# Restaurant food delivery robot

**Who and why**
- Mid-size restaurants are short of floor staff. They need a self-driving cart that carries dishes from kitchen to table, announces itself, and returns to charge.
- Middle-priced product; 300 a year.

**Carrying**
- 30 kg in all on four open levels, up to 10 kg on any one.
- Each level at least 280 x 380 mm usable, with 165 mm clear below the next.

**Getting around**
- At most 460 mm wide, 700 mm long and 1,250 mm high in any wheel position. Turns on the spot inside an 800 mm circle.
- Under 55 kg empty, so that two people can lift it.
- 1 m/s on the level. Climbs a 5 degree ramp fully loaded, and crosses 8 mm door sills and 10 mm dips.
- Sees obstacles through at least 240 degrees near the floor.

**Safety**
- A stop control 900 to 1,150 mm above the floor cuts drive power without relying on software.
- Stops within 0.7 m on a dry floor from full speed, fully loaded. Stays put on the ramp without power.
- Staff can push a dead robot away by hand.

**Power**
- 25.6 V supply, 60 W average draw, 10 hours on a charge.
- Recharges within 8 hours, unaided at a dock or by cord, from a 29.2 V, 4.5 A charger.

**Environment**
- Indoors, on tile and hard floors. Spilt drinks and wet cloths must not reach the electrics.

**Making it**
- We are a sheet-metal and welding shop.
- No budget for moulds or press tools. Skilled assembly time is limited, so electronics and drive units may be bought complete.

The designer's answer:

## What the loads ask

I estimate the empty robot at 43 kg, but size the drive for 48 kg in case brakes and suspension come out heavy. With 30 kg of dishes that is 78 kg, or 765 N.

On a 5 degree ramp gravity takes 765 x sin 5° = 67 N. I allow 15 N for rolling, so the wheels must push 82 N. Other hard cases are a 10 mm dip under a driven wheel, an emergency stop, and 10 kg on the front edge of a tray.

## Keeping the driven wheels on the floor

Two driven wheels on the middle axle let the robot turn on the spot. Four castors at x = ±143 and y = ±205 mm keep the tall body level. With all six wheels rigid, a dip would leave a driven wheel hanging. Springing the castors instead would let the dishes pitch. So the castors are fixed to the chassis, and each driven wheel hangs on a sprung trailing arm.

The arm's pivot is 145 mm ahead of the axle and the spring 70 mm behind the pivot. The spring is compressed 8.5 mm at 19.4 N/mm, giving 165 N, or 165 x 70/145 = 80 N at the tyre. With the weight of motor and arm, each tyre presses with about 115 N. In a 10 mm dip it keeps about 70 N. Travel is 12.6 mm down and 10 mm up, ended by rubber pads.

At full upward travel the spring carries 260 N. Its wire stress is 1.2 x 8 x 260 x 22/(π x 3³) = about 650 N/mm², under half the tensile strength of 3 mm spring wire, the usual limit.

## Drive and brakes

A geared motor with a belt would need guards, alignment and room beside the battery. I buy 160 mm hub motors with tyre, encoder and brake built in. The ramp needs 82/2 x 0.08 = 3.3 N m a wheel against 4 N m rated. At 840 degrees a second the robot does 1.17 m/s.

The arm's geometry matters. The pivot is 83 mm above the floor, so pushing forward adds 83/145 = 0.57 N of tyre load per newton, and braking removes as much. Climbing needs a friction of 41/(115 + 23) = 0.30.

Two 4 N m brakes give 8/0.08 = 100 N, which needs 50/(115 − 29) = 0.58. They slow 78 kg at 1.28 m/s², so the robot stops from 1.17 m/s in 0.53 m. They are spring-applied and hold when dead. A red hand lever behind each wheel housing frees its wheel, and a switch on it keeps the drives off until it is raised.

## An open frame on a closed base

A panelled cabinet would hide the structure but add mass and block access from the sides. A single rear mast would leave every tray as a long cantilever. I use two side loops of 30 x 20 x 1.5 mm steel tube, leaning back from the front, plus a 40 x 20 mm rear column that carries the head and its cables.

The rail's large curves are rolled and bent. The rear top corner has an inner radius of only 6 mm on a 30 mm deep tube, too tight to bend, so it is a milled elbow.

The leaning rail leaves the top tray 250 mm of overhang ahead of its front fixings. With 100 N on the front edge, the moment is 25,000 N mm. The 318 mm tray with 16 mm rims has a second moment of about 3,400 mm⁴, so the rim sees 25,000 x 14.6/3,400 = 107 N/mm². The tray is 1.5 mm S355; the two lower trays overhang less and are 1.2 mm.

## A slot for the scanner

A scanner on top would miss chair legs; one ahead of the base would be kicked. I put it in a 50 mm high slot, 277 mm above the floor. A V-shaped back wall leaves 273 degrees open, enough for a 270 degree scanner. A depth camera under the nose looks for feet and steps down.

The slot cuts the shell's side walls away ahead of y = −25, so the deck's front overhangs. Two ribs, 26.6 mm high and 2 mm thick, carry it. For 200 N, half the loaded frame's weight, on its front feet at y = −240, they see 200 x 215/(2 x 236) = 91 N/mm², even without help from the skins. DC01 yields at 140 or more.

## Spills above, electrics below

The deck is the fourth level and the base's roof. Its hatch squeezes a 3 mm foam gasket to 2 mm, and hatch and sill screws end in closed nuts. At the rear the deck runs on as a drip lip over the sockets and charging strips. Folded arches over the wheels shield the boards from floor water.

## Battery and the stop circuit

A 25.6 V, 25 Ah pack holds 640 Wh: 10.7 hours at 60 W. It sits low near the axle. The stop button is on the head's back, about 1,040 mm up. Its contacts, in series with the lever switches, feed two drive relays and both brakes, so pressing it cuts power and brakes the wheels while the computers stay on.

Motor cables loop under the chassis, where they can follow the arms, and rise through grommets. The head's harness runs inside the column, so no cable shows above the deck.

## Made without tooling

At 300 a year, moulds and press tools don't pay. Most parts are laser-cut sheet with straight folds; tubes are sawn, and shell and frame are welded, ground and powder coated. Wheel arms are milled from 6061, since pivot bore and shaft seat must be true to each other. The head's back is flat ABS, because steel would screen the antennas.

## Building and servicing

Arms, springs and axle are built aside and bolted under the chassis. Housings, motors and castors follow from below, then boards and six posts on top. The welded shell is lowered over all. Motor driver and battery go in through the hatch, then frame, trays and head are fitted. To change the battery, the lower tray and hatch come off.

## Check against the brief

The model that follows still lacks the camera at tray height, the steadier stance, the surer grip at sills, the dock and the speaker's membrane asked for below. No robot may be released before all are in and its tyre is proven on a wet ramp. The figures below are for the model as drawn; size, turning circle and sills must be worked out again once castors and ballast are settled.

- **Payload:** the top tray and the deck's ribs hold by calculation. The 1.2 mm hatch should dip about 2.5 mm under 100 N at its middle. Hatch and frame are to be load-tested.
- **Level size and height:** met. The tightest level has 315 mm between its rims and 420 mm of depth, before the head, and the lowest clearance is 184 mm at the tray studs.
- **Width, length, height:** met. 410 mm with castors swung sideways, 633 mm over the stop button, 1,127 mm high.
- **Turning circle:** met, 725 mm.
- **Mass:** 43 kg estimated, 48 kg if brakes and suspension come out heavy, both before ballast; to be weighed.
- **Speed:** met, 1.17 m/s.
- **Ramp:** met on torque, at a friction of 0.30.
- **Sills and dips:** the arms follow a 10 mm dip. I estimate that an 8 mm sill needs a friction of 0.56, and a castor leaving a sharp-edged 10 mm dip more; to be tested. The 0.4 asked of the tyre on wet tile is too little for either, so larger castors or stronger wheel springs are to be worked out.
- **View:** met, 270 degrees, at about 300 mm above the floor. Lower things are seen only ahead, by the depth camera, and behind, by a sonar 210 mm up.
- **Stop control:** met, about 1,040 mm up, between 900 and 1,150; its contacts drop the drive relays without software.
- **Stopping:** 0.53 m on a dry floor once the brakes bite, which leaves them 0.14 s to do so; to be tested. At a friction of 0.3 the tyres slide and it takes about 0.9 m.
- **Holding on the ramp:** met on a dry floor, 100 N against 67 N. Facing downhill it needs a friction of 0.35, which a wet floor may not give. The motors are therefore ordered with a tyre proven to reach 0.4 on wet tile, even if it wears faster. That leaves room for ballast: at 55 kg empty the robot would need 0.39. Whether the tyre holds the loaded robot on a wet ramp is to be tested.
- **Pushing by hand:** met on the level with both levers down, against the 15 N allowed for rolling.
- **Running time:** 10.7 hours at 60 W. The 12 V electronics (2.8 A, 34 W) and the released brakes (16 W) leave at most 10 W of that for driving, while rolling at full speed alone takes 15 x 1.17 = 18 W. So the real average is to be tested; if the robot doesn't stand still enough, it needs a larger battery.
- **Charging:** 25/4.5 = 5.6 hours plus the final taper, if the computers sleep meanwhile, since their draw comes off the 4.5 A; to be tested. The robot has strips and infrared receivers for docking unaided, but the dock itself isn't in the model yet and must be designed.
- **Spills:** to be tested, once the speaker's slots, which face partly upward in the head's sloping back, have a waterproof membrane; none is drawn.
- **Price:** not costed.

Two more weak spots remain, and each is a need missed. Nothing senses at tray height, so table edges must be on the map. Tables and guests move, so a second depth camera must look ahead at that height; its place, its cable's way down to the base and a seventh socket on the computer are to be worked out, and its draw comes off the 10 W left for driving. The tall body also tips easily backward: I estimate that 26 to 37 N at 1 m height lifts a pair of castors when empty. The controller must reverse slowly, and for people who lean on the head the castors must stand further apart and ballast go low in the chassis. How much, within the brief's size and mass, is to be worked out and push-tested, empty and loaded; the arms' travel must be sized again to suit the ramp, their springs to keep enough grip at sills, since ballast loads only the castors, and above 48 kg drive and brakes too.

design.py (build123d, millimetres) builds the pieces and their assembly, and ends with product, the parts list, where each made piece names the folder of its shop programs. Its other words: bodies: what moves as one, the first standing still; joins: how the copies of a body hold; joints: a tree, each at 0 in the pose drawn; holds_by: the pair that keeps a setting, or hand, or load; stops: copies that meet at the end of a range; rolls: how it runs on the floor; springs: their two ends; cables: drawn only; order: each copy with the way it comes from, and how far; show: about six seconds of the product at work; along: threaded on before the wire is fixed; carries: the load of its use; yearly: how many are made in a year; spec: the ratings, loads, sizes and flows of such a product; drives: what moves each axis; tools: tool points with their payload. Part 1 of 3:

FILE: design.py
"""Meal delivery robot: two braked hub motors on sprung arms, four castors, three trays and a deck. The front is -y, its left is +x."""
from functools import cache
from math import asin, cos, radians, sin, tan

from build123d import *


# Sheet, screws
SKIN, SHEET, PLATE = 1.2, 2, 3  # gauges; the inner bend radius is one thickness unless named
CLEAR = {3: 3.4, 4: 4.5, 5: 5.5, 6: 6.6}
PITCH = {3: 0.5, 4: 0.7, 5: 0.8, 6: 1, 8: 1.25}
CLINCH = {3: (4.2, 6.3, 1.5), 4: (5.4, 7.9, 2), 5: (6.4, 8.7, 2), 6: (8.7, 11, 4)}  # self-clinching nuts: hole, body, height
BLIND_NUT, BLIND_NUT_H, BLIND_THREAD = {4: 6.4, 5: 7.9}, 10, 6.5  # self-clinching nuts with a closed end: body, height, thread
SUNK = {3: 6.72, 4: 8.96}  # ISO 10642 heads
SEAM = 0.1  # gap at a welded edge

# Base
WIDTH, LENGTH = 360, 540
FRONT_R, REAR_R = 15, 5
BASE_Z, DECK_Z = 110, 359
FLOOR_Z = BASE_Z + PLATE  # top of the chassis plate
RING_Z = DECK_Z - SKIN - PLATE  # underside of the top ring
CHASSIS_GAP = 0.5
SLOT_Z, SLOT_H, SLOT_END = 277, 50, -25
NOSE_X, NOSE_Y = 32, -150  # blunt tip of the V behind the scanner
HATCH_W, HATCH_FRONT, HATCH_REAR, HATCH_GAP = 304, -130, 260, 0.5
HATCH_SCREWS = [(x, y) for x in (-141, 141) for y in (-115, 66, 247)]
HATCH_NOTCH_W, HATCH_NOTCH_Y = 80, 242
DRIP_W, DRIP_OUT, DRIP_L, DRIP_ANGLE, DRIP_R = 330, 4, 16, 45, 8  # the deck runs on over the rear panel and sheds spills clear of its sockets and strips
RING_OPENING, RING_WINDOW, RING_R = (240, -95, 225), (296, -252, -142), 10  # width, front, rear
REBATE_W, REBATE_DEEP, GASKET_W, GASKET_T = 9, 2, 6, 3  # the hatch squeezes the foam by a third
HATCH_RIB, HATCH_RIB_L, HATCH_RIB_INSET = 12, 220, 4
RIB_X, RIB_FRONT, RIB_REAR = 159, -262, 122
RIB_TABS, RIB_TAB_L, RIB_TAB_PLAY = (-235, -155, -75), 20, 0.2
SHELL_TAB, SHELL_TAB_HOLE = (30, 22), 13
SHELL_TAB_X, SHELL_TAB_Y = 75, -128
POST_D, POST_H = 16, RING_Z - FLOOR_Z
POSTS = [(s * x, y) for x, y in ((32, -112), (145, 135), (100, 254)) for s in (1, -1)]
POST_THREADS = ((6, 16), (4, 12))  # size and depth, at the foot and at the top

# Rear panel
PANEL_W, PANEL_OPENING = 300, 256
PANEL_Y, PANEL_TOP = LENGTH / 2 + SKIN, DECK_Z - SKIN - 0.5
PANEL_SCREWS = [(x, z) for x in (-140, 140) for z in (130, 233, 336)]
GAUGE_AT, SOCKET_AT, POWER_AT, SONAR_AT = (0, 300), (-48, 300), (-80, 300), (0, 210)
BUTTON_D, SOCKET_HOLE, POWER_D, GAUGE_CUT, SONAR_D, SONAR_L = 16, 16.2, 19, (45, 26), 18, 22
VENT, VENT_Z, VENT_PITCH, VENTS = (44, 4), 350, 50, 5  # under the drip lip; the air comes in by the grommets in the chassis
BLOCK, BLOCK_R, BLOCK_Z, BLOCK_WINDOW = (116, 66, 8), 5, 152, (80, 52)
BLOCK_SCREWS = [(x, y) for x in (-50, 50) for y in (-24, 24)]
STRIP, STRIP_ROWS, STRIP_STUD, STRIP_SUNK, STRIP_PLAY = (80, 12), (17, -1), 24, 1.5, 0.3
STRIP_STUDS = [(x, y) for y in STRIP_ROWS for x in (-STRIP_STUD, STRIP_STUD)]
DOCK_EYES, DOCK_EYE_D, DOCK_EYE_HOLE, DOCK_EYE_L = [(-10, -18), (10, -18)], 8, 8.2, 14

# Emergency stop, 22 mm, in the back of the head
STOP_UP, STOP_HOLE, STOP_WINDOW = 45, 22.3, 42
STOP_FLANGE, STOP_TONGUE = (164, 30), (52, 68)  # width, and reach up the slope
ESTOP_D, ESTOP_COLLAR, ESTOP_COLLAR_H, ESTOP_TRAVEL = 22, 29.5, 11, 5
ESTOP_HEAD, ESTOP_HEAD_H, ESTOP_RISE, ESTOP_STEM_R = 40, 19, 39, 9
ESTOP_NUT, ESTOP_NUT_H, ESTOP_PANEL, ESTOP_BARREL_L, ESTOP_DEEP = 29, 6, 2, 13, 47
ESTOP_BLOCK_W, ESTOP_BLOCK_L, ESTOP_SCREW = 10, 38, 5.5

# Castors
CASTOR_X, CASTOR_Y, TRAIL = 143, 205, 28
CASTOR_D, CASTOR_W = 68, 28
CASTOR_PLATE, CASTOR_HOLES = (64, 92, 2.5), (45, 74)
FORK_TOP, FORK_R, FORK_W, FORK_T = 98, 27, 34, 2.5

# Hub motor, bought with its tyre and brake; its z runs outward along the axle from the tyre's inner side
WHEEL_D, TYRE_W, TRACK = 160, 42, 282
AXLE_Z, HUB_X = WHEEL_D / 2, (TRACK - TYRE_W) / 2
TYRE_R, TYRE_HOLE, TYRE_HOLE_DEEP, TYRE_HOLE_R, TYRE_HOLES = 5, 3.5, 6, 72.5, 42
RIM_D, LIP_D, LIP_T = 134, 138, 2
CUP_FLOOR, CUP_STEP_D = 40, 114
MAGNET_OD, MAGNET_ID, MAGNET_T, MAGNET_Z, MAGNET_L, MAGNETS = 120, 108, 3, 8, 24, 30
STATOR_D, STATOR_Z, STATOR_L, STATOR_SLOTS, STATOR_WEB_D, STATOR_BORE = 107, 9, 22, 27, 66, 18
SHAFT_D, BEARING_OD, BEARING_W, BEARING_RACE = 17, 35, 10, 22.8  # 6003
BEARING_Z, BOSS_D, RELIEF_D, RELIEF = (-3, 28), 42, 29, 1
COVER_T, COVER_SPIGOT, COVER_NOSE, COVER_BORE = 4, 2, 14, 18
COVER_PCD, COVER_SCREWS, COVER_THREAD = 127, 6, 8
SHAFT_END, SHAFT_FLAT, FLAT_END, COLLAR_D, COLLAR_END = -68, 7, -27, 21, 16
SHAFT_BORE, SHAFT_BORE_END, LEAD_HOLE_Z = 9, 16, 11.5
BRAKE_D, BRAKE_L, BRAKE_Z, BRAKE_LEAD = 84, 22, -27, (35, 10)  # its lead leaves so far behind and above the axle
LEVER_T, LEVER_W, LEVER_Z, LEVER_RING, LEVER_PLAY = 3, 10, -25, (28, 48), 0.1  # the brake's hand release
LEVER_L, LEVER_CRANK, LEVER_STEP, LEVER_GRIP = 115, (50, 58), 6, (12, 51)  # cranked round the housing's end
LEVER_DROP, LEVER_THROW = 4, 16  # degrees under the level for driving, and from there down to free the wheel

# Wheel housing
HOUSING_L, HOUSING_Z, HOUSING_X, HOUSING_FLANGE = 184, 37, (96, 168), 23
HOUSING_SCREWS = [(x, y) for x in (108, 152) for y in (-104, 104)]
WHEEL_CUT_X, WHEEL_CUT_L = (90, 166), 162
ARCH, ARCH_X, ARCH_Z, ARCH_T, ARCH_FOOT, ARCH_STUD_Y = (84, 172), 130, 175, 1.5, 26, 102
GROMMET_AT, GROMMET_HOLE, GROMMET_BORE, SADDLE, SADDLE_X = (92, 137), 35, 28, (26, 20, 24), 138  # a motor's plug passes the bore

# Suspension: the body stands on its four castors, and a sprung trailing arm presses each tyre on the floor with 115 N
PIVOT_Y, SWING = -145, (-5, 4)  # drive wheel 12.6 down, 10 up
SUPPORT, SUPPORT_FOOT, SUPPORT_W, SUPPORT_CENTRE, SUPPORT_PITCH = (16, 48, 44), 8, 25, 27, 38  # shaft support SK16
SUPPORT_SLIT, SUPPORT_SCREW = 1.5, (8.5, 39)  # the seat of its clamp screw's head
PIVOT_Z = BASE_Z - SUPPORT_CENTRE
BUSH_ID, BUSH_OD, BUSH_L, BUSH_FLANGE, BUSH_T = 16, 22, 16, 28, 3  # flanged sintered bush; it is sold 0.04 oversize for an H7 bore
CARRIER_X, CARRIER_W, CARRIER_REAR, CARRIER_FRONT, CARRIER_R = 73, 38, 26, -192, (2, 7)  # radii of outer and inner corners
BOSS_HALF, BOSS_DROP, TOE_T = 14, 18, 10
BUMP_PAD, BUMP_REACH = (30, 20, 3), (-32, 145)
SPRING_WIRE, SPRING_D, SPRING_COILS, SPRING_FREE, SPRING_L = 3, 25, 4, 40.5, 32  # 19.4 N/mm: 165 N as fitted, 47 N with the wheel down, 260 N with it up
SPRING_Y, SPRING_POCKET, SPRING_STEP, SPRING_DRAIN = PIVOT_Y + 70, 30, (26, 3), 5
SEAT_D, SEAT_T, SEAT_SPIGOT, SEAT_H, SEAT_LEAD = 28, 2, 18, 10, 1
SPRING_Z = BASE_Z - SEAT_T - SPRING_L
CLAMP_L, CLAMP_T, CLAMP_Y, CLAMP_GAP, CLAMP_THREAD = 48, 8, 15, 0.5, 14
AXLE_D, AXLE_THREAD, END_PLAY, END_WASHER = BUSH_ID - 0.04, 18, 0.15, (8.4, 24, 2)
AXLE_L = 2 * (CARRIER_X + CARRIER_W / 2 + BUSH_T + END_PLAY)
SUPPORT_X = CARRIER_X - CARRIER_W / 2 - BUSH_T - END_PLAY - SUPPORT[0] / 2
ROOF = SUPPORT_CENTRE - BUMP_PAD[2]  # from the pivot to either slope of the carrier's top

# Battery and electronics
BATTERY, BATTERY_Y, TERMINAL = (124, 200, 170), 37, (40, 75)
BATTERY_TOP = FLOOR_Z + SKIN + BATTERY[2]
FUSE, FUSE_HOLE, LUG_T, INSULATOR_T = (20, 20, 11), 8.3, 0.8, 2
CRADLE_H, STRAP_W, STRAP_FOOT, STRAP_SCREW = 30, 30, 19, 114
STRAP_L, STRAP_PAD, STRAP_GAP = BATTERY[1] + 1 + 2 * SHEET, (28, 150, 3), 2.1
DRIVER, DRIVER_AT, DRIVER_HOLES = (150, 97, 31), (102, 20, 232), (140, 70)
BRACKET_L, BRACKET_FOOT, BRACKET_SCREWS = 160, 17, [(113, -45), (113, 45)]
BOARD_T, BOARD_R, BOARD_INSET, BOARD_HOLE, STANDOFF_L = 1.6, 2, 4, 3.2, 12
BOARD_Z = BASE_Z + STANDOFF_L
POWER_BOARD, POWER_BOARD_AT = (140, 82), (44, 203)
CONTROL_BOARD, CONTROL_BOARD_AT = (80, 60), (-72, 198)
AUDIO_BOARD, AUDIO_BOARD_DROP = (70, 44), 8
POWER_PLUGS = {"battery": (-32, -31), "drive": (50, -31), "control": (-64, 0), "socket": (-49, 33), "dock": (-35, 33), "panel": (-22, 33), "stop": (-7, 33),
               "left brake": (22, 33), "right brake": (8, 33), "computer": (34, 33), "head": (44, 33), "scanner": (54, 33)}
CONTROL_PLUGS = {"power": (34, 0), "can": (-20, -24), "serial": (14, -24), "sensors": (0, 24)}
AUDIO_PLUGS = {"screen": (24, 0), "speaker": (-25, 7), "button": (-25, -7)}
DRIVER_PLUGS, DRIVER_PLUG_UP = {"left": -50, "can": -12, "supply": 12, "right": 50}, 22
COMPUTER_PLUGS, COMPUTER_PLUG_Z = {name: 13 * (k - 2.5) for k, name in enumerate(("ceiling camera", "floor camera", "supply", "serial", "scanner", "screen"))}, 20
PARTITION, PARTITION_Y, PARTITION_Z, PARTITION_FOOT = (272, 80), 202, 232, 20
PARTITION_STUDS = [(x, y) for x in (-147, 147) for y in (-28, 28)]
PARTITION_WAY, PARTITION_WAY_R, PARTITION_WAY_X = (70, 62), 12, 78
COMPUTER, COMPUTER_X, COMPUTER_HOLES = (116, 84, 42), -48, (128, 50)

# Scanner and floor camera
LIDAR_D, LIDAR_FOOT_D, LIDAR_Y, LIDAR_H = 84, 87, -214, 48
LIDAR_HOLES, LIDAR_WAY, LIDAR_SEAL, LIDAR_GROOVE = (44, 40), 34, (70, 1.5), (2.1, 1.15)  # O-ring, and its groove's width and depth
LIDAR_SOCKETS, LIDAR_SOCKET_DEEP = {"data": (-6, 12, 11), "supply": (8, 7, 7)}, 14  # x, width and length; the first takes an RJ45 plug
FLOOR_CAMERA, FLOOR_CAMERA_Y, FLOOR_CAMERA_HOLES, FLOOR_GROMMET_Y = (80, 20, 20), -195, [(-22.5, 0), (22.5, 0)], -160

# Frame
TUBE_W, TUBE_D, TUBE_WALL, TUBE_R = 20, 30, 1.5, 2
FRAME_X, FRAME_H = (WIDTH - TUBE_W) / 2, 673
UPRIGHT_Y = (LENGTH - TUBE_D) / 2
RAIL_FOOT_Y, RAIL_LEAN, SHOE_L = -240, 14, 8
RAIL_VENT = 11  # from the tube's lower end
RAIL_BENDS = ((0, 1800, 13), (0, 400, 11), (45, 130, 52))  # straight before it, radius of the middle line, angle
ELBOW_R, SPIGOT_L, SPIGOT_PLAY, SPIGOT_RELIEF = 21, 10, 0.2, 5
SILL_BOLTS, SILL_ACCESS = (-150, 20, 190), 10
PLUG_HEAD, PLUG_SHANK, PLUG_BARB, PLUG_BORE, PLUG_L = (13, 1.2), 10.6, 11.6, 7, 5  # rubber plugs seal the holes over the bolts
COLUMN_W, COLUMN_D = 40, 20
COLUMN_Y = (LENGTH - COLUMN_D) / 2
FOOT, FOOT_SCREW_X = (72, 24), 29
HARNESS_WAY, HARNESS_Y = (34, 15, 3), (COLUMN_Y - 1, COLUMN_Y + 1)  # in the deck and in the head; an RJ45 plug passes the liner
CROSS_BAR, CROSS_BAR_Z, VENT_HOLE = (15, 20), 962, 4
HEAD_PLATE, HEAD_SCREWS = (110, 78), [(x, y) for x in (-44, 44) for y in (285, 317)]

# Trays
TRAY_W, TRAY_L, TRAY_H, TRAY_R = 318, 498, 16, 20
TRAY_Z, TRAY_T = (558, 770, 964), (1.2, 1.2, 1.5)  # the top tray overhangs furthest
TRAY_BEND = 1.5  # inner radius of the rims, in thicknesses
TRAY_TAB, TRAY_STUD_X, TRAY_STUD_Y = (24, 40), 147, 234

# Head
HEAD_Z, HEAD_W, HEAD_H = 984, 206, 110
FACE_Y, FACE_LEAN, BACK_Y, BACK_LEAN = 174, 18, 344, 29
HEAD_EDGE_R, HEAD_BROW_R, HEAD_RETURN = 2, 3, 16
GLASS, LCD, SCREEN_UP = (198, 108, 2), (165, 100, 6), 57  # 7 inch panel
CONTROLLER, CONTROLLER_BOSS = (120, 70, 12), 5
BACK_T, BACK_L, BACK_SCREWS = 3, 125, [(x, s) for x in (-92, 92) for s in (22, 104)]
SPEAKER_AT, SPEAKER_PITCH, ANTENNA, ANTENNA_AT = (-56, 62), 42, (40, 12, 1), (50, 104)
SLEEVE_Y, SLEEVE_D, SLEEVE_H, SLEEVE_FOOT_D, SLEEVE_FOOT_H = 247, 62, 33, 65, 9
SLEEVE_BORE, SLEEVE_FLOOR, WINDOW_Z, WINDOW_T = 58, 10, 16, 2
LAMP_D, LAMP_ROOM, LAMP_LEAD, LAMP_LEAD_R = 52, 53, 6, 22.5
CAMERA, CAMERA_HOLES, LENS_HOLE = (34, 34, 20), 24, 18
HEAD_BUTTON_X = -62
RELEASE_AT = (56, 55)  # the brakes' release button lies beside the stop button, under the hand that pushes

UP, DOWN, REAR, FRONT = (0, 0, 1), (0, 0, -1), (0, 1, 0), (0, -1, 0)
ON_BASE = (Align.CENTER, Align.CENTER, Align.MIN)
UNDER_BASE = (Align.CENTER, Align.CENTER, Align.MAX)
FACE_OUT = Vector(0, -cos(radians(FACE_LEAN)), sin(radians(FACE_LEAN)))
BACK_OUT = Vector(0, cos(radians(BACK_LEAN)), sin(radians(BACK_LEAN)))
FACE = Plane((0, FACE_Y, 0), (1, 0, 0), FACE_OUT)  # the head's front and back, with y up the slope
BACK = Plane((0, BACK_Y, 0), (-1, 0, 0), BACK_OUT)


def corners(a, b, at=(0, 0)):
    return [(at[0] + s * a / 2, at[1] + t * b / 2) for s in (-1, 1) for t in (-1, 1)]


def rectangle(a, b):
    """The corners, in their order round it."""
    return [(-a / 2, -b / 2), (a / 2, -b / 2), (a / 2, b / 2), (-a / 2, b / 2)]


def board_holes(size, at=(0, 0)):
    return corners(size[0] - 2 * BOARD_INSET, size[1] - 2 * BOARD_INSET, at)


def both_sides(points):
    """Points at the left wheel, and those at the right one, whose housing, arch and motor are the same ones turned round."""
    return [(s * x, s * y) for s in (1, -1) for x, y in points]


def rail_knots():
    """Ends of the rail's straights and bends as (y, z, lean from the upright), from the deck up."""
    knots = [(0, 0, RAIL_LEAN)]
    for straight, r, turn in RAIL_BENDS:
        y, z, lean = knots[-1]
        a, b = radians(lean), radians(lean + turn)
        y, z = y + straight * sin(a), z + straight * cos(a)
        knots += [(y, z, lean)] * (straight > 0) + [(y + r * (cos(a) - cos(b)), z + r * (sin(b) - sin(a)), lean + turn)]
    top = FRAME_H - TUBE_D / 2
    rise = top - knots[-1][1]
    run = RAIL_FOOT_Y + rise * tan(radians(RAIL_LEAN))
    return [(RAIL_FOOT_Y, 0, RAIL_LEAN), *((y + run, z + rise, lean) for y, z, lean in knots), (UPRIGHT_Y - ELBOW_R, top, 90)]


def rail_y(height):
    """Where the rail's middle crosses a height above the floor, to the millimetre."""
    knots, z = rail_knots(), height - DECK_Z
    (y, low, a), (_, high, b) = next(pair for pair in zip(knots, knots[1:]) if z < pair[1][1])
    a, b = radians(a), radians(b)
    lean = asin(sin(a) + (sin(b) - sin(a)) * (z - low) / (high - low))
    return round(y + (z - low) * tan((a + lean) / 2))


def tray_studs(z):
    return [(s * TRAY_STUD_X, y) for s in (1, -1) for y in (rail_y(z), TRAY_STUD_Y)]


def roof_z(y, swing):
    """The height of one slope of a carrier's top; it lies level when the arm has swung so far."""
    return PIVOT_Z + (ROOF - (y - PIVOT_Y) * sin(radians(swing))) / cos(radians(swing))


CASTOR_AXES = [(s * CASTOR_X, t * CASTOR_Y) for t in (-1, 1) for s in (1, -1)]
CASTOR_BOLTS = [p for axis in CASTOR_AXES for p in corners(*CASTOR_HOLES, axis)]
SPRINGS = [(s * CARRIER_X, SPRING_Y) for s in (1, -1)]
SUPPORT_STUDS = corners(2 * SUPPORT_X, SUPPORT_PITCH, (0, PIVOT_Y))
ARCH_STUDS = [(ARCH_X, -ARCH_STUD_Y), (ARCH_X, ARCH_STUD_Y)]
GROMMETS = [(s * GROMMET_AT[0], GROMMET_AT[1]) for s in (1, -1)] + [(0, FLOOR_GROMMET_Y)]
FLOOR_CAMERA_SCREWS = [(x, FLOOR_CAMERA_Y) for x, _ in FLOOR_CAMERA_HOLES]
M4_STUDS = [(x, PARTITION_Y + y) for x, y in PARTITION_STUDS] + both_sides(ARCH_STUDS)
STRAP_SCREWS = [(0, BATTERY_Y - STRAP_SCREW), (0, BATTERY_Y + STRAP_SCREW)]
STANDOFFS = board_holes(POWER_BOARD, POWER_BOARD_AT) + board_holes(CONTROL_BOARD, CONTROL_BOARD_AT)
SHELL_TABS = [Pos(s * SHELL_TAB_X, SKIN - LENGTH / 2) for s in (1, -1)] + [Pos(s * (WIDTH / 2 - SKIN), SHELL_TAB_Y) * Rot(0, 0, s * 90) for s in (1, -1)]
SHELL_SCREWS = [tuple((tab * Pos(0, SHELL_TAB_HOLE)).position)[:2] for tab in SHELL_TABS]
SILL_SCREWS = [(s * FRAME_X, y) for s in (1, -1) for y in SILL_BOLTS]
FOOT_SCREWS = [(s * FOOT_SCREW_X, COLUMN_Y) for s in (1, -1)]
SCANNER_SCREWS = corners(*LIDAR_HOLES, (0, LIDAR_Y))
CAMERA_SCREWS = corners(CAMERA_HOLES, CAMERA_HOLES, (0, SLEEVE_Y))
UPRIGHT_L = FRAME_H - TUBE_D / 2 - ELBOW_R
SILL_FRONT = RAIL_FOOT_Y + TUBE_D / 2 * (1 / cos(radians(RAIL_LEAN)) + tan(radians(RAIL_LEAN)))
SILL_REAR = LENGTH / 2 - TUBE_D
COLUMN_L = HEAD_Z - PLATE - DECK_Z - SHEET
CROSS_BAR_L = WIDTH / 2 - TUBE_W - COLUMN_W / 2


# Features that many pieces share

def holes(d, points, plane=Plane.XY, depth=60):
    """Round holes through whatever lies within depth of the plane."""
    with Locations(*[plane.location * Pos(*p) for p in points]):
        Cylinder(d / 2, 2 * depth, mode=Mode.SUBTRACT)


def blind_holes(d, depth, points, plane=Plane.XY):
    """Plain holes of a given depth, down from the plane."""
    with Locations(*[plane.location * Pos(*p) for p in points]):
        Cylinder(d / 2, depth, align=UNDER_BASE, mode=Mode.SUBTRACT)


def tapped_holes(d, depth, points, plane=Plane.XY):
    """Blind threads down from the plane; the tap drill goes three pitches deeper and ends in its point."""
    core = (d - PITCH[d]) / 2
    end = depth + 3 * PITCH[d]
    for p in points:
        at = Plane(plane.location * Pos(*p))
        turned([(0, 0), (d / 2, 0), (d / 2, -depth), (core, -depth), (core, -end), (0, -end - core * tan(radians(31)))], at, Mode.SUBTRACT)


def turned(profile, plane=Plane.XY, mode=Mode.ADD):
    """Revolves a half section of (radius, z) about the plane's normal."""
    section = Face(Wire.make_polygon([plane.from_local_coords((r, 0, z)) for r, z in profile]))
    revolve(section, Axis(plane.origin, plane.z_dir), mode=mode)


def rounded(points, radii):
    """A flat outline with a radius (or 0) at each corner."""
    face = Face(Wire.make_polygon(points))
    for point, r in zip(points, radii):
        if r:
            face = face.fillet_2d(r, [face.vertices().sort_by_distance(point)[0]])
    return face if face.normal_at().Z > 0 else -face


def bent_section(points, t, radii):
    """The section of a sheet whose one face runs through the points; the metal lies to their left, and radii are the inner ones."""
    path = [Vector(p) for p in points]
    ways = [(b - a).normalized() for a, b in zip(path, path[1:])]
    left = [Vector(-w.Y, w.X) for w in ways]
    other = [p + (a + b) * (t / (1 + a.dot(b))) for p, a, b in zip(path, left[:1] + left, left + left[-1:])]
    turns = [a.cross(b).Z > 0 for a, b in zip(ways, ways[1:])]
    near = [0, *(r + t * turn for r, turn in zip(radii, turns)), 0]
    far = [0, *(r + t * (not turn) for r, turn in zip(radii, turns)), 0]
    return rounded(path + other[::-1], near + far[::-1])


def hat_section(span, height, foot, t):
    """A hat standing on its feet: span over the legs, height over all."""
    a = span / 2
    return bent_section([(-a - foot, 0), (t - a, 0), (t - a, height - t), (a - t, height - t), (a - t, 0), (a + foot, 0)], t, [t] * 4)


def fold(sheet, start, end, angle, t, r):
    """Adds a bend upward from the edge start-end of a flat, whose metal lies right of that edge. Gives the flange's plane: x along the edge, y away from the bend."""
    a, b = sheet.from_local_coords((*start, 0)), sheet.from_local_coords((*end, 0))
    edge = Plane(a, b - a, sheet.z_dir)
    axis = Axis(a + edge.z_dir * (r + t), edge.x_dir)
    revolve(Face(Wire.make_polygon([a, b, b + edge.z_dir * t, a + edge.z_dir * t])), axis, angle)
    return Plane(edge.location * Pos(0, 0, r + t) * Rot(angle, 0, 0) * Pos(0, 0, -r - t))


def flange(plane, points, t):
    extrude(plane * rounded(points, [0] * len(points)), t, plane.z_dir)


def other_face(sheet, t):
    """The plane of a flange's far face, for a bend the other way; its y runs toward the last bend."""
    return Plane(sheet.origin + sheet.z_dir * t, sheet.x_dir, -sheet.z_dir)


def base_outline(inset=0):
    """The plan of the base."""
    x, y = WIDTH / 2 - inset, LENGTH / 2 - inset
    return rounded([(-x, -y), (x, -y), (x, y), (-x, y)], [FRONT_R - inset] * 2 + [REAR_R - inset] * 2)


def hatch_outline(grow=0):
    x, notch, rear = HATCH_W / 2 + grow, HATCH_NOTCH_W / 2 - grow, HATCH_REAR + grow
    front, deep = HATCH_FRONT - grow, HATCH_NOTCH_Y + grow
    return rounded([(-x, front), (x, front), (x, rear), (notch, rear), (notch, deep), (-notch, deep), (-notch, rear), (-x, rear)], [3 + grow] * 4 + [3 - grow] * 2 + [3 + grow] * 2)


def slot_outline():
    """The plan of the scanner slot inside the wrap, with a land behind the V for its wall."""
    x, y, land = WIDTH / 2 - SKIN, SKIN - LENGTH / 2, 8
    points = [(-x, y), (x, y), (x, SLOT_END + land), (NOSE_X - 2, NOSE_Y + land), (2 - NOSE_X, NOSE_Y + land), (-x, SLOT_END + land)]
    return rounded(points, [FRONT_R - SKIN] * 2 + [0, 3, 3, 0])


def opening_outline(grow=0, opening=RING_OPENING):
    width, front, rear = opening
    return Pos(0, (front + rear) / 2) * rounded(rectangle(width + 2 * grow, rear - front + 2 * grow), [RING_R + grow] * 4)


def harness_way(y=0, grow=0):
    w, l, r = HARNESS_WAY
    return Pos(0, y) * rounded(rectangle(w + 2 * grow, l + 2 * grow), [r + grow] * 4)


def carrier_outline():
    """A carrier from the side as (y, z) about the wheel's axle, without its holes."""
    ledge, boss, (outer, inner) = AXLE_Z + CLAMP_GAP - SHAFT_FLAT, PIVOT_Z - BOSS_DROP, CARRIER_R
    ridge = PIVOT_Y + ROOF * sin(radians(sum(SWING) / 2)) / cos(radians((SWING[1] - SWING[0]) / 2))
    toe = roof_z(CARRIER_FRONT, SWING[0])
    points = [(CARRIER_REAR, ledge), (CARRIER_REAR, roof_z(CARRIER_REAR, SWING[1])), (ridge, roof_z(ridge, SWING[1])), (CARRIER_FRONT, toe), (CARRIER_FRONT, toe - TOE_T),
              (PIVOT_Y - BOSS_HALF, boss), (SPRING_Y + SPRING_POCKET / 2 + inner, boss), (-CARRIER_REAR - inner, ledge)]
    return rounded([(y, z - AXLE_Z) for y, z in points], [outer, outer, inner, outer, outer, inner, inner, inner])


def tube_section(w, d):
    with BuildSketch() as section:
        RectangleRounded(w, d, TUBE_R)
        RectangleRounded(w - 2 * TUBE_WALL, d - 2 * TUBE_WALL, TUBE_R - TUBE_WALL, mode=Mode.SUBTRACT)
    return section.sketch


# Chassis and inner frame

def make_chassis_plate():
    with BuildPart() as plate:
        with BuildSketch():
            add(base_outline(SKIN + CHASSIS_GAP))
            with Locations(*both_sides([(sum(WHEEL_CUT_X) / 2, 0)])):
                RectangleRounded(WHEEL_CUT_X[1] - WHEEL_CUT_X[0], WHEEL_CUT_L, 4, mode=Mode.SUBTRACT)
        extrude(amount=PLATE)
        holes(GROMMET_HOLE, GROMMETS)
        holes(CLINCH[6][0], CASTOR_BOLTS)
        holes(CLEAR[6], POSTS)
        holes(CLEAR[4], SHELL_SCREWS + FLOOR_CAMERA_SCREWS)
        holes(CLINCH[3][0], STANDOFFS)
        holes(4, M4_STUDS)
        holes(5, SUPPORT_STUDS)
        holes(CLINCH[5][0], both_sides(HOUSING_SCREWS))
        holes(CLINCH[4][0], STRAP_SCREWS + SPRINGS)
    return plate.part


@cache
def make_post():
    with BuildPart() as post:
        Cylinder(POST_D / 2, POST_H, align=ON_BASE)
        chamfer(post.edges().filter_by(GeomType.CIRCLE), 0.5)
        tapped_holes(*POST_THREADS[0], [(0, 0)], -Plane.XY)
        tapped_holes(*POST_THREADS[1], [(0, 0)], Plane.XY.offset(POST_H))
    return post.part


def make_battery_cradle():
    half, reach = BATTERY[0] / 2 + 0.5 + SKIN, STRAP_L / 2 + STRAP_FOOT
    with BuildPart() as cradle:
        extrude(Plane.XZ * bent_section([(-half, CRADLE_H), (-half, 0), (half, 0), (half, CRADLE_H)], SKIN, [SKIN] * 2), BATTERY[1] / 2, both=True)
        with BuildSketch():
            RectangleRounded(STRAP_W, 2 * reach, 3)  # tongues under the strap's feet
        extrude(amount=SKIN)
        holes(CLEAR[4], [(0, -STRAP_SCREW), (0, STRAP_SCREW)])
    return cradle.part


def make_battery_strap():
    with BuildPart() as strap:
        extrude(Plane.YZ * hat_section(STRAP_L, BATTERY[2] + STRAP_GAP + SHEET, STRAP_FOOT, SHEET), STRAP_W / 2, both=True)
        holes(CLEAR[4], [(0, -STRAP_SCREW), (0, STRAP_SCREW)])
    return strap.part


def make_pad(size):
    with BuildPart() as pad:
        with BuildSketch():
            RectangleRounded(size[0], size[1], 3)
        extrude(amount=size[2])
    return pad.part


def make_strap_pad():
    return make_pad(STRAP_PAD)


def make_partition():
    height = PARTITION_Z - FLOOR_Z
    with BuildPart() as partition:
        extrude(Plane.XZ * hat_section(PARTITION[0], height, PARTITION_FOOT, SHEET), PARTITION[1] / 2, both=True)
        with BuildSketch(Plane.XY.offset(height)):
            with Locations((PARTITION_WAY_X, 0)):
                RectangleRounded(*PARTITION_WAY, PARTITION_WAY_R)  # cable way
        extrude(amount=-SHEET, mode=Mode.SUBTRACT)
        holes(CLEAR[5], PARTITION_STUDS)
        holes(CLINCH[4][0], corners(*COMPUTER_HOLES, (COMPUTER_X, 0)), Plane.XY.offset(height))
    return partition.part


def make_driver_bracket():
    """Stands on the left arch and holds the driver upright, with its sockets under the hatch."""
    x, top = DRIVER_AT[0], DRIVER_AT[2] + DRIVER[1] / 2 - ARCH_Z
    with BuildPart() as bracket:
        extrude(Plane.XZ.offset(-DRIVER_AT[1]) * bent_section([(x, top), (x, 0), (x + BRACKET_FOOT, 0)], SHEET, [SHEET]), BRACKET_L / 2, both=True)
        holes(CLEAR[4], BRACKET_SCREWS, depth=2 * SHEET)
        holes(CLINCH[4][0], corners(*DRIVER_HOLES, (DRIVER_AT[1], DRIVER_AT[2] - ARCH_Z)), Plane.YZ.offset(x))
    return bracket.part


def make_board(size):
    with BuildPart() as board:
        with BuildSketch():
            RectangleRounded(*size, BOARD_R)
        extrude(amount=BOARD_T)
        holes(BOARD_HOLE, board_holes(size))
    return board.part


def make_power_board():
    return make_board(POWER_BOARD)


def make_control_board():
    return make_board(CONTROL_BOARD)


def make_audio_board():
    return make_board(AUDIO_BOARD)


# Shell: one weldment, its seams ground flush

def make_shell_wrap():
    x, y, end = WIDTH / 2, LENGTH / 2, PANEL_OPENING / 2
    radii = [REAR_R - SKIN, FRONT_R - SKIN, FRONT_R - SKIN, REAR_R - SKIN]
    with BuildPart() as wrap:
        extrude(bent_section([(-end, y), (-x, y), (-x, -y), (x, -y), (x, y), (end, y)], SKIN, radii), DECK_Z - SKIN - BASE_Z)
        with Locations((0, SLOT_END, SLOT_Z - BASE_Z)):
            Box(2 * WIDTH, LENGTH, DECK_Z, align=(Align.CENTER, Align.MAX, Align.MIN), mode=Mode.SUBTRACT)
        holes(CLINCH[4][0], [(x, z - BASE_Z) for x, z in PANEL_SCREWS], Plane.XZ.offset(-y))
    return wrap.part


def make_shell_brow():
    """The band over the scanner slot."""
    x, y = WIDTH / 2, LENGTH / 2
    with BuildPart() as brow:
        extrude(bent_section([(-x, SLOT_END), (-x, -y), (x, -y), (x, SLOT_END)], SKIN, [FRONT_R - SKIN] * 2), DECK_Z - SKIN - SLOT_Z - SLOT_H)
    return brow.part


def make_deck():
    half, eaves = DRIP_W / 2, LENGTH / 2 + DRIP_OUT
    with BuildPart() as deck:
        with BuildSketch():
            add(base_outline())
            with Locations((0, LENGTH / 2)):
                Rectangle(DRIP_W, DRIP_OUT, align=(Align.CENTER, Align.MIN))
            add(hatch_outline(HATCH_GAP), mode=Mode.SUBTRACT)
            add(harness_way(HARNESS_Y[0]), mode=Mode.SUBTRACT)
        extrude(amount=SKIN)
        lip = fold(other_face(Plane.XY, SKIN), (half, -eaves), (-half, -eaves), DRIP_ANGLE, SKIN, SKIN)
        extrude(lip * rounded([(0, 0), (DRIP_W, 0), (DRIP_W, DRIP_L), (0, DRIP_L)], [0, 0, DRIP_R, DRIP_R]), SKIN, lip.z_dir)
        holes(CLEAR[5], SILL_SCREWS)
        holes(CLEAR[4], FOOT_SCREWS)
    return deck.part


def make_top_ring():
    """Ledge for the hatch, and the seat of posts and frame"""
    with BuildPart() as ring:
        with BuildSketch():
            add(base_outline(SKIN + SEAM))
            add([opening_outline(), opening_outline(0, RING_WINDOW), harness_way(HARNESS_Y[0])], mode=Mode.SUBTRACT)
        extrude(amount=PLATE)
        extrude(Pos(0, 0, PLATE) * opening_outline(REBATE_W), REBATE_DEEP, DOWN, mode=Mode.SUBTRACT)  # for the gasket
        holes(CLINCH[5][0], SILL_SCREWS)
        holes(CLINCH[4][0], HATCH_SCREWS + FOOT_SCREWS)
        with Locations(*[(x, y, PLATE) for x, y in POSTS]):
            CounterSinkHole(CLEAR[4] / 2, SUNK[4] / 2, counter_sink_angle=90)
    return ring.part


@cache
def make_deck_rib():
    """Carries the overhang back to the posts. Its tabs pass the slot ceiling and are welded from below"""
    height = RING_Z - SLOT_Z - SLOT_H - SKIN
    with BuildPart() as rib:
        extrude(rounded([(RIB_FRONT, 0), (RIB_REAR - 60, 0), (RIB_REAR, height - 8), (RIB_REAR, height), (RIB_FRONT, height)], [0] * 5), SHEET)
        with Locations(*[(y, 0) for y in RIB_TABS]):
            Box(RIB_TAB_L, SKIN, SHEET, align=(Align.CENTER, Align.MAX, Align.MIN))
    return rib.part


def make_slot_ceiling():
    with BuildPart() as ceiling:
        extrude(slot_outline(), SKIN)
        with Locations(*[(s * RIB_X, y) for s in (1, -1) for y in RIB_TABS]):
            Box(SHEET + RIB_TAB_PLAY, RIB_TAB_L + RIB_TAB_PLAY, SKIN, align=ON_BASE, mode=Mode.SUBTRACT)
    return ceiling.part


def make_slot_floor():
    with BuildPart() as floor:
        extrude(slot_outline(), SKIN)
        holes(LIDAR_WAY, [(0, LIDAR_Y)])
        holes(CLEAR[3], SCANNER_SCREWS)
    return floor.part


def make_slot_wall():
    x = WIDTH / 2 - SKIN
    with BuildPart() as wall:
        extrude(bent_section([(-x, SLOT_END), (-NOSE_X, NOSE_Y), (NOSE_X, NOSE_Y), (x, SLOT_END)], SKIN, [SKIN] * 2), SLOT_H)
    return wall.part


@cache
def make_shell_tab():
    with BuildPart() as tab:
        extrude(rounded([(-SHELL_TAB[0] / 2, 0), (SHELL_TAB[0] / 2, 0), (SHELL_TAB[0] / 2, SHELL_TAB[1]), (-SHELL_TAB[0] / 2, SHELL_TAB[1])], [0, 0, 5, 5]), PLATE)
        holes(CLINCH[4][0], [(0, SHELL_TAB_HOLE)])
    return tab.part


def make_hatch():
    with BuildPart() as hatch:
        extrude(hatch_outline(), SKIN)
        holes(CLEAR[4], HATCH_SCREWS)
    return hatch.part


@cache
def make_hatch_rib():
    """Keeps the hatch's front or rear edge down on the gasket"""
    with BuildPart() as rib:
        extrude(Plane.YZ * bent_section([(0, -HATCH_RIB), (0, 0), (-HATCH_RIB, 0)], SKIN, [SKIN]), HATCH_RIB_L / 2, both=True)
    return rib.part


# Rear panel, drawn as seen from behind, with y up

def make_rear_panel():
    with BuildPart() as panel:
        with BuildSketch():
            with Locations((0, (BASE_Z + PANEL_TOP) / 2)):
                RectangleRounded(PANEL_W, PANEL_TOP - BASE_Z, 3)
            with Locations((0, BLOCK_Z)):
                RectangleRounded(*BLOCK_WINDOW, 3, mode=Mode.SUBTRACT)
            with Locations(GAUGE_AT):
                Rectangle(*GAUGE_CUT, mode=Mode.SUBTRACT)
            with Locations((0, VENT_Z)), GridLocations(VENT_PITCH, 0, VENTS, 1):
                SlotOverall(*VENT, mode=Mode.SUBTRACT)
        extrude(amount=-SKIN)
        holes(CLEAR[4], PANEL_SCREWS)
        holes(CLINCH[4][0], [(x, BLOCK_Z + y) for x, y in BLOCK_SCREWS])
        holes(SONAR_D + 0.2, [SONAR_AT])
        holes(SOCKET_HOLE, [SOCKET_AT])
        holes(POWER_D + 0.2, [POWER_AT])
    return panel.part


def make_contact_block():
    """Bedded on the panel in silicone, which is not drawn"""
    with BuildPart() as block:
        with BuildSketch():
            RectangleRounded(BLOCK[0], BLOCK[1], BLOCK_R)
        extrude(amount=BLOCK[2])
        with BuildSketch(Plane.XY.offset(BLOCK[2])):
            with Locations(*[(0, y) for y in STRIP_ROWS]):
                SlotOverall(STRIP[0] + 2 * STRIP_PLAY, STRIP[1] + 2 * STRIP_PLAY)
        extrude(amount=-STRIP_SUNK, mode=Mode.SUBTRACT)
        holes(CLEAR[4], STRIP_STUDS)
        holes(DOCK_EYE_HOLE, DOCK_EYES)
        with Locations(*[(x, y, BLOCK[2]) for x, y in BLOCK_SCREWS]):
            CounterSinkHole(CLEAR[4] / 2, SUNK[4] / 2, counter_sink_angle=90)
    return block.part


@cache
def make_charging_strip():
    with BuildPart() as strip:
        with BuildSketch():
            SlotOverall(*STRIP)
        extrude(amount=PLATE)
        holes(4, [(-STRIP_STUD, 0), (STRIP_STUD, 0)])
    return strip.part


# Suspension, wheel housings and arches

@cache
def make_wheel_housing():
    """Open below, and toward the carrier."""
    t, bend, height = SHEET, 2 * SHEET, BASE_Z - HOUSING_Z
    half, reach = HOUSING_L / 2 - bend, HOUSING_X[1] - HOUSING_X[0] - bend
    wall = Plane((HOUSING_X[1], 0, 0), FRONT, (-1, 0, 0))
    with BuildPart() as housing:
        flange(wall, [(-half, 0), (half, 0), (half, height), (-half, height)], t)
        end = fold(wall, (half, height), (half, 0), 90, t, t)
        flange(end, [(bend, 0), (height, 0), (height, reach), (bend, reach)], t)
        top = fold(other_face(end, t), (bend, -reach), (bend, -t), 90, t, t)
        flange(top, [(0, 0), (reach - t, 0), (reach - t, HOUSING_FLANGE - t), (0, HOUSING_FLANGE - t)], t)
        mirror(about=Plane.XZ)
        holes(CLEAR[5], HOUSING_SCREWS, Plane.XY.offset(height))
    return housing.part


@cache
def make_wheel_arch():
    """A pan over the wheel, which shuts it off from the electrics."""
    t, bend, height = ARCH_T, 2 * ARCH_T, ARCH_Z - FLOOR_Z
    x, y, lap = ARCH[0] / 2 - bend, ARCH[1] / 2 - bend, ARCH_T - 2 * SEAM
    top = Plane((0, 0, height), (1, 0, 0), DOWN)
    with BuildPart() as arch:
        flange(top, rectangle(2 * x, 2 * y), t)
        side = fold(top, (x, y), (x, -y), 90, t, t)
        flange(side, [(-lap, 0), (2 * y + lap, 0), (2 * y + lap, height - bend), (-lap, height - bend)], t)
        mirror(about=Plane.YZ)
        end, wall = fold(top, (-x, y), (x, y), 90, t, t), height - 2 * bend
        flange(end, [(-lap, 0), (2 * x + lap, 0), (2 * x + lap, wall), (-lap, wall)], t)
        foot = fold(other_face(end, t), (2 * x + lap, -wall), (-lap, -wall), 90, t, t)
        flange(foot, [(0, 0), (2 * (x + lap), 0), (2 * (x + lap), ARCH_FOOT - t), (0, ARCH_FOOT - t)], t)
        mirror(about=Plane.XZ)
        holes(CLEAR[5], [(0, y) for _, y in ARCH_STUDS])
        holes(CLINCH[5][1] + 2, [(x - ARCH_X, y) for x, y in HOUSING_SCREWS])
        holes(CLINCH[4][0], [(x - ARCH_X, y) for x, y in BRACKET_SCREWS], top, bend)
    return arch.part


def make_pivot_axle():
    with BuildPart() as axle:
        Cylinder(AXLE_D / 2, AXLE_L, align=ON_BASE)
        chamfer(axle.edges().filter_by(GeomType.CIRCLE), 0.5)
        for end in (-Plane.XY, Plane.XY.offset(AXLE_L)):
            tapped_holes(8, AXLE_THREAD, [(0, 0)], end)
    return axle.part


@cache
def make_bump_pad():
    return make_pad(BUMP_PAD)


@cache
def make_wheel_carrier():
    """The trailing arm, the same for both hands; its origin is on the wheel's axle. The clamp plate draws the shaft, by its flat, up into the round seat"""
    side = Plane.YZ
    with BuildPart() as carrier:
        with BuildSketch(side):
            add(carrier_outline())
            Circle(SHAFT_D / 2, mode=Mode.SUBTRACT)
            Rectangle(SHAFT_D, SHAFT_D, align=(Align.CENTER, Align.MAX), mode=Mode.SUBTRACT)
        extrude(amount=CARRIER_W / 2, both=True)
        holes(BUSH_OD, [(PIVOT_Y, PIVOT_Z - AXLE_Z)], side)
        chamfer(carrier.edges().filter_by(GeomType.CIRCLE).filter_by(lambda e: abs(e.radius - BUSH_OD / 2) < 0.01), 0.5)
        tapped_holes(6, CLAMP_THREAD, [(0, -CLAMP_Y), (0, CLAMP_Y)], -Plane.XY.offset(CLAMP_GAP - SHAFT_FLAT))
        with Locations((0, SPRING_Y, SPRING_Z - AXLE_Z)):
            Cylinder(SPRING_STEP[0] / 2, SPRING_L, align=ON_BASE, mode=Mode.SUBTRACT)  # centres the spring's end coil
            with Locations((0, 0, SPRING_STEP[1])):
                Cylinder(SPRING_POCKET / 2, SPRING_L, align=ON_BASE, mode=Mode.SUBTRACT)
        holes(SPRING_DRAIN, [(0, SPRING_Y)])
    return carrier.part


@cache
def make_wheel_spring():
    """A coil spring with closed ends, at its fitted length"""
    with BuildPart() as spring:
        Cylinder(SPRING_D / 2, SPRING_L, align=ON_BASE)
        Hole(SPRING_D / 2 - SPRING_WIRE)
    return spring.part


@cache
def make_spring_seat():
    """Hangs under the chassis, with its spigot in the spring"""
    bore, r, spigot, c = CLEAR[4] / 2, SEAT_D / 2, SEAT_SPIGOT / 2, SEAT_LEAD
    with BuildPart() as seat:
        turned([(bore, 0), (r, 0), (r, SEAT_T), (spigot, SEAT_T), (spigot, SEAT_H - c), (spigot - c, SEAT_H), (bore, SEAT_H)])
    return seat.part


@cache
def make_clamp_plate():
    with BuildPart() as plate:
        with BuildSketch():
            RectangleRounded(CARRIER_W - 4, CLAMP_L, 3)
        extrude(amount=-CLAMP_T)
        holes(CLEAR[6], [(0, -CLAMP_Y), (0, CLAMP_Y)])
    return plate.part


# Frame: one weldment of tube

@cache
def make_rail():
    knots = [(Vector(0, y, z), Vector(0, sin(radians(lean)), cos(radians(lean)))) for y, z, lean in rail_knots()]
    start = knots[0][0] + knots[0][1] * SHOE_L
    with BuildPart() as rail:
        with BuildLine() as path:
            Line(start, knots[1][0])
            for (a, way), (b, onward) in zip(knots[1:], knots[2:]):
                Line(a, b) if way == onward else TangentArc(a, b, tangent=way)
        sweep(Plane(start, (1, 0, 0), knots[0][1]) * tube_section(TUBE_W, TUBE_D), path.wire())
        back = Plane(start + knots[0][1] * RAIL_VENT, (1, 0, 0), Vector(REAR).rotate(Axis.X, -RAIL_LEAN))
        blind_holes(VENT_HOLE, TUBE_D / 2, [(0, 0)], back.offset(TUBE_D / 2))  # vent into the sill
    return rail.part


@cache
def make_rail_shoe():
    """A solid wedge under the square end of the bent tube"""
    with BuildPart() as shoe:
        with BuildSketch(Plane.XY.offset(SHOE_L)):
            RectangleRounded(TUBE_W, TUBE_D, TUBE_R)
        extrude(amount=-2 * SHOE_L)
        split(bisect_by=Plane.XY.rotated((RAIL_LEAN, 0, 0)), keep=Keep.TOP)
    return shoe.part


@cache
def make_elbow():
    """Its origin is the centre of the curve; a spigot enters each tube."""
    spigot = (TUBE_W - 2 * (TUBE_WALL + SPIGOT_PLAY), TUBE_D - 2 * (TUBE_WALL + SPIGOT_PLAY))
    with BuildPart() as elbow:
        with BuildSketch():
            with Locations((0, ELBOW_R)):
                RectangleRounded(TUBE_W, TUBE_D, TUBE_R)
        revolve(axis=Axis.X, revolution_arc=90)
        with Locations((0, ELBOW_R, 0), Pos(0, 0, ELBOW_R) * Rot(-90, 0, 0)):
            Box(*spigot, SPIGOT_L, align=UNDER_BASE)
            with Locations(*[Pos(0, s * spigot[1] / 2, -SPIGOT_RELIEF / 2) * Rot(0, 90, 0) for s in (1, -1)]):
                Cylinder(SPIGOT_RELIEF / 2, TUBE_W, mode=Mode.SUBTRACT)  # lets the tube reach the shoulder
    return elbow.part


@cache
def make_upright():
    with BuildPart() as upright:
        extrude(tube_section(TUBE_W, TUBE_D), UPRIGHT_L)
    return upright.part


@cache
def make_sill():
    """Its front end is mitred to the rail. The bolts' heads pass the top wall and bear on the bottom one."""
    slant = Plane((0, SILL_FRONT, 0), (1, 0, 0), (0, cos(radians(RAIL_LEAN)), -sin(radians(RAIL_LEAN))))
    with BuildPart() as sill:
        extrude(Plane.XZ.offset(-SILL_REAR) * tube_section(TUBE_W, TUBE_D), SILL_REAR - SILL_FRONT + TUBE_D)
        split(bisect_by=slant, keep=Keep.TOP)
        holes(CLEAR[5], [(0, y) for y in SILL_BOLTS])
        blind_holes(SILL_ACCESS, TUBE_D / 2, [(0, y) for y in SILL_BOLTS], Plane.XY.offset(TUBE_D / 2))
    return sill.part


def make_column():
    with BuildPart() as column:
        extrude(tube_section(COLUMN_W, COLUMN_D), COLUMN_L)
    return column.part


@cache
def make_cross_bar():
    with BuildPart() as bar:
        extrude(Plane.YZ * tube_section(*CROSS_BAR), CROSS_BAR_L / 2, both=True)
        blind_holes(VENT_HOLE, CROSS_BAR[1] / 2, [(0, 0)], -Plane.XY.offset(-CROSS_BAR[1] / 2))  # vent
    return bar.part


def make_column_foot():
    with BuildPart() as foot:
        with BuildSketch():
            with Locations((0, (COLUMN_D - FOOT[1]) / 2)):
                RectangleRounded(*FOOT, 2)
            add(harness_way(HARNESS_Y[0] - COLUMN_Y), mode=Mode.SUBTRACT)
        extrude(amount=SHEET)
        holes(CLEAR[4], [(x, 0) for x, _ in FOOT_SCREWS])
    return foot.part


def make_head_plate():
    with BuildPart() as plate:
        with BuildSketch():
            with Locations((0, COLUMN_Y - COLUMN_D / 2 + HEAD_PLATE[1] / 2)):
                RectangleRounded(*HEAD_PLATE, 6)
            add(harness_way(HARNESS_Y[1], 0.5), mode=Mode.SUBTRACT)
        extrude(amount=-PLATE)
        holes(CLEAR[4], HEAD_SCREWS)
    return plate.part


@cache
def make_tray_tab():
    """Its origin is on the welded edge"""
    reach, half = TRAY_TAB[0], TRAY_TAB[1] / 2
    with BuildPart() as tab:
        extrude(rounded([(0, -half), (0, half), (-reach, half), (-reach, -half)], [0, 0, 8, 8]), -PLATE)
        holes(CLEAR[5], [(TRAY_STUD_X + TUBE_W - WIDTH / 2, 0)])
    return tab.part

def make_tray(k):
    """Four rims folded up; the side rims run on and are rolled round the front corners, then all corners are welded and ground."""
    t, r, relief = TRAY_T[k], TRAY_BEND * TRAY_T[k], 1.5
    bend, ear, lap = r + t, r - t, r - 2 * SEAM
    x, y, wall = TRAY_W / 2 - bend, TRAY_L / 2 - bend, TRAY_H - bend
    roll_x, roll_y = TRAY_W / 2 - TRAY_R, TRAY_R - TRAY_L / 2
    stop = roll_y + 2 * relief
    side = y - stop
    with BuildPart() as tray:
        extrude(rounded([(-x, -y), (x, -y), (x, y), (-x, y)], [TRAY_R - 2 * bend] * 2 + [0] * 2), t)
        corner = [(roll_x + relief, roll_y), (roll_x + relief, -y - ear), (x + ear, -y - ear), (x + ear, roll_y)]
        extrude(rounded(corner, [0, 0, TRAY_R - 4 * t, 0]), t)  # reaches out to the rolled rim, for the weld
        rim = fold(Plane.XY, (x, y), (x, stop), 90, t, r)
        flange(rim, [(-bend, 0), (side + relief, 0), (side + relief, -r), (side + 2 * relief, -r), (side + 2 * relief, wall), (-bend, wall)], t)
        fold(rim, (side + 2 * relief, wall), (side + 2 * relief, -r), 90, t, TRAY_R - t)
        mirror(about=Plane.YZ)
        rim = fold(Plane.XY, (-x, y), (x, y), 90, t, r)
        flange(rim, [(-lap, 0), (2 * x + lap, 0), (2 * x + lap, wall), (-lap, wall)], t)
        half = roll_x - 2 * SEAM
        rim = fold(Plane.XY, (half, -y), (-half, -y), 90, t, r)
        flange(rim, [(0, 0), (2 * half, 0), (2 * half, wall), (0, wall)], t)
        holes(4, tray_studs(TRAY_Z[k]))
    return tray.part


def make_lower_tray():
    return make_tray(0)


def make_middle_tray():
    return make_tray(1)


def make_top_tray():
    return make_tray(2)


# Head; its z counts from its underside

def make_head_hood():
    """Sides and top fold back from the face and are welded along the top's edges; each side ends in a return for the back cover."""
    t, front, back = SKIN, tan(radians(FACE_LEAN)), tan(radians(BACK_LEAN))
    face = Plane(FACE.origin, (-1, 0, 0), -FACE_OUT)
    half, foot, eaves = HEAD_W / 2 - HEAD_EDGE_R - t, t * front, HEAD_H - t - 2 * SEAM
    brow = HEAD_H / cos(radians(FACE_LEAN)) - (HEAD_BROW_R + t) * tan(radians(90 - FACE_LEAN) / 2)
    side_y = FACE_Y + (HEAD_EDGE_R + t) / cos(radians(FACE_LEAN))
    edge = BACK.offset(-2 * t)
    edge_y = BACK_Y - 2 * t / cos(radians(BACK_LEAN))
    with BuildPart() as hood:
        flange(face, [(-half, foot), (half, foot), (half, brow), (-half, brow)], t)
        side = fold(face, (half, brow), (half, foot), 90, t, HEAD_EDGE_R)
        flat = lambda y, z: tuple(side.to_local_coords(Vector(0, y, z)))[:2]
        flange(side, [flat(side_y, 0), flat(edge_y, 0), flat(edge_y - eaves * back, eaves), flat(side_y + eaves * front, eaves)], t)
        low, high = (flat(*tuple(edge.from_local_coords((0, s, 0)))[1:]) for s in (6, BACK_L - 3))
        lip = fold(side, high, low, 90, t, t)
        flange(lip, [(0, 0), (BACK_L - 9, 0), (BACK_L - 9, HEAD_RETURN), (0, HEAD_RETURN)], t)
        mirror(about=Plane.YZ)
        top = fold(face, (-half, brow), (half, brow), 90 - FACE_LEAN, t, HEAD_BROW_R)
        deep, wide = BACK_Y - HEAD_H * back - top.origin.Y, HEAD_EDGE_R + t
        flange(top, [(-wide, 0), (2 * half + wide, 0), (2 * half + wide, deep), (-wide, deep)], t)
        with BuildSketch(FACE):
            with Locations((0, SCREEN_UP)):
                RectangleRounded(LCD[0] + 1.5, LCD[1] + 1.5, 1)
        extrude(amount=-t, mode=Mode.SUBTRACT)
        roof = Plane.XY.offset(HEAD_H)
        holes(LENS_HOLE, [(0, SLEEVE_Y)], roof, 2 * t)
        holes(CLEAR[3], CAMERA_SCREWS, roof, 2 * t)
        holes(LAMP_LEAD + 4, [(0, SLEEVE_Y + LAMP_LEAD_R)], roof, 2 * t)  # wider than the sleeve's, so that the lead can't touch its edge
        holes(BUTTON_D + 0.2, [(HEAD_BUTTON_X, SLEEVE_Y)], roof, 2 * t)
        holes(CLINCH[3][0], BACK_SCREWS, BACK, 2 * t)
    return hood.part


def make_head_floor():
    """Its rear edge is folded up behind the cover, and takes the blow on the stop button"""
    t, turn = SHEET, 90 + BACK_LEAN
    front = FACE_Y + SKIN / cos(radians(FACE_LEAN)) + t * tan(radians(FACE_LEAN))
    x, rear, setback = HEAD_W / 2 - SKIN, BACK_Y - t, 2 * t * tan(radians(turn / 2))
    half, tongue, root = STOP_FLANGE[0] / 2, STOP_TONGUE[0] / 2, BACK_Y - setback
    edge = [(x, rear), (half + t, rear), (half + t, root - t), (half, root - t), (half, root)]
    low, high = STOP_FLANGE[1] - setback, STOP_TONGUE[1] - setback
    with BuildPart() as floor:
        with BuildSketch():
            add(rounded([(-x, front), (x, front), *edge, *[(-a, b) for a, b in reversed(edge)]], [HEAD_EDGE_R + 0.5] * 3 + [0] * 8 + [HEAD_EDGE_R + 0.5]))
            add(harness_way(HARNESS_Y[1]), mode=Mode.SUBTRACT)
        extrude(amount=t)
        back = fold(Plane.XY, (-half, root), (half, root), turn, t, t)
        side = [(half, 0), (half, low), (tongue, low), (tongue, high)]
        extrude(back * Pos(half, 0) * rounded(side + [(-a, b) for a, b in reversed(side)], [0, 3, 3, 8, 8, 3, 3, 0]), t, back.z_dir)
        holes(STOP_HOLE, [(0, STOP_UP)], BACK, 2 * t)
        holes(CLINCH[4][0], HEAD_SCREWS, depth=2 * t)
    return floor.part


def make_head_back():
    """Plastic, for the antennas behind it."""
    with BuildPart() as cover:
        with BuildSketch():
            with Locations((0, BACK_L / 2)):
                RectangleRounded(HEAD_W, BACK_L, 3)
            for k in range(-3, 4):
                with Locations((SPEAKER_AT[0], SPEAKER_AT[1] + 6 * k)):
                    SlotOverall(2 * (22**2 - (6 * k) ** 2) ** 0.5, 3, mode=Mode.SUBTRACT)
        extrude(amount=BACK_T)
        holes(CLEAR[3], BACK_SCREWS + corners(SPEAKER_PITCH, SPEAKER_PITCH, SPEAKER_AT))
        holes(STOP_WINDOW, [(0, STOP_UP)])
        holes(BUTTON_D + 0.2, [RELEASE_AT])
    return cover.part


def make_camera_sleeve():
    r, foot, seat, c = SLEEVE_D / 2, SLEEVE_FOOT_D / 2, SLEEVE_BORE / 2, 0.5
    with BuildPart() as sleeve:
        turned([(LENS_HOLE / 2, 0), (foot, 0), (foot, SLEEVE_FOOT_H - 1.5), (r, SLEEVE_FOOT_H), (r, SLEEVE_H - c), (r - c, SLEEVE_H), (seat + c, SLEEVE_H), (seat, SLEEVE_H - c),
                (seat, WINDOW_Z), (LAMP_ROOM / 2, WINDOW_Z), (LAMP_ROOM / 2, SLEEVE_FLOOR), (LENS_HOLE / 2, SLEEVE_FLOOR)])
        holes(3, corners(CAMERA_HOLES, CAMERA_HOLES))
        holes(LAMP_LEAD, [(0, LAMP_LEAD_R)])
    return sleeve.part


def make_camera_window():
    with BuildPart() as window:
        Cylinder(SLEEVE_BORE / 2 - 0.5, WINDOW_T, align=ON_BASE)
    return window.part


# Standard parts

def hex_socket(across, top, deep):
    extrude(Plane.XY.offset(top) * Face(Wire.make_polygon([Vector(across / 3**0.5, 0).rotate(Axis.Z, 60 * k) for k in range(6)])), deep, DOWN, mode=Mode.SUBTRACT)


def shank(d, length):
    return [(0, -length), (0.4 * d, -length), (d / 2, 0.1 * d - length)]


@cache
def make_button_screw(d, length):
    head, high, key = {3: (5.7, 1.65, 2), 4: (7.6, 2.2, 2.5), 5: (9.5, 2.75, 3), 6: (10.5, 3.3, 4), 8: (14, 4.4, 5)}[d]
    with BuildPart() as screw:
        turned([*shank(d, length), (d / 2, 0), (head / 2, 0), (head / 2, 0.15 * high), (0.42 * head, 0.55 * high), (0.65 * key, high), (0, high)])
        hex_socket(key, high, 0.6 * high)
    return screw.part


@cache
def make_cap_screw(d, length):
    head, key = {3: (5.5, 2.5), 4: (7, 3), 5: (8.5, 4), 6: (10, 5)}[d]
    with BuildPart() as screw:
        turned([*shank(d, length), (d / 2, 0), (head / 2, 0), (head / 2, 0.9 * d), (0.45 * head, d), (0, d)])
        hex_socket(key, d, 0.55 * d)
    return screw.part


@cache
def make_sunk_screw(d, length):
    with BuildPart() as screw:
        turned([*shank(d, length), (d / 2, (d - SUNK[d]) / 2), (SUNK[d] / 2, 0), (0, 0)])
        hex_socket({3: 2, 4: 2.5}[d], 0, 0.4 * d)
    return screw.part


@cache
def make_nut(d, across=0, high=0):
    """ISO 4032, or the thin nut of a panel device."""
    across, high = (across, high) if across else {3: (5.5, 2.4), 4: (7, 3.2)}[d]
    with BuildPart() as nut:
        with BuildSketch():
            RegularPolygon(across / 2, 6, major_radius=False)
            Circle(d / 2, mode=Mode.SUBTRACT)
        extrude(amount=high)
    return nut.part


@cache
def make_lock_nut(d):
    """ISO 10511, with a nylon insert."""
    across, high, collar = {3: (5.5, 2.4, 1.6), 4: (7, 3.2, 1.8), 5: (8, 4.7, 1.5)}[d]
    with BuildPart() as nut:
        with BuildSketch():
            RegularPolygon(across / 2, 6, major_radius=False)
        extrude(amount=high)
        with Locations((0, 0, high)):
            Cone(0.47 * across, 0.4 * across, collar, align=ON_BASE)
        holes(d, [(0, 0)])
    return nut.part
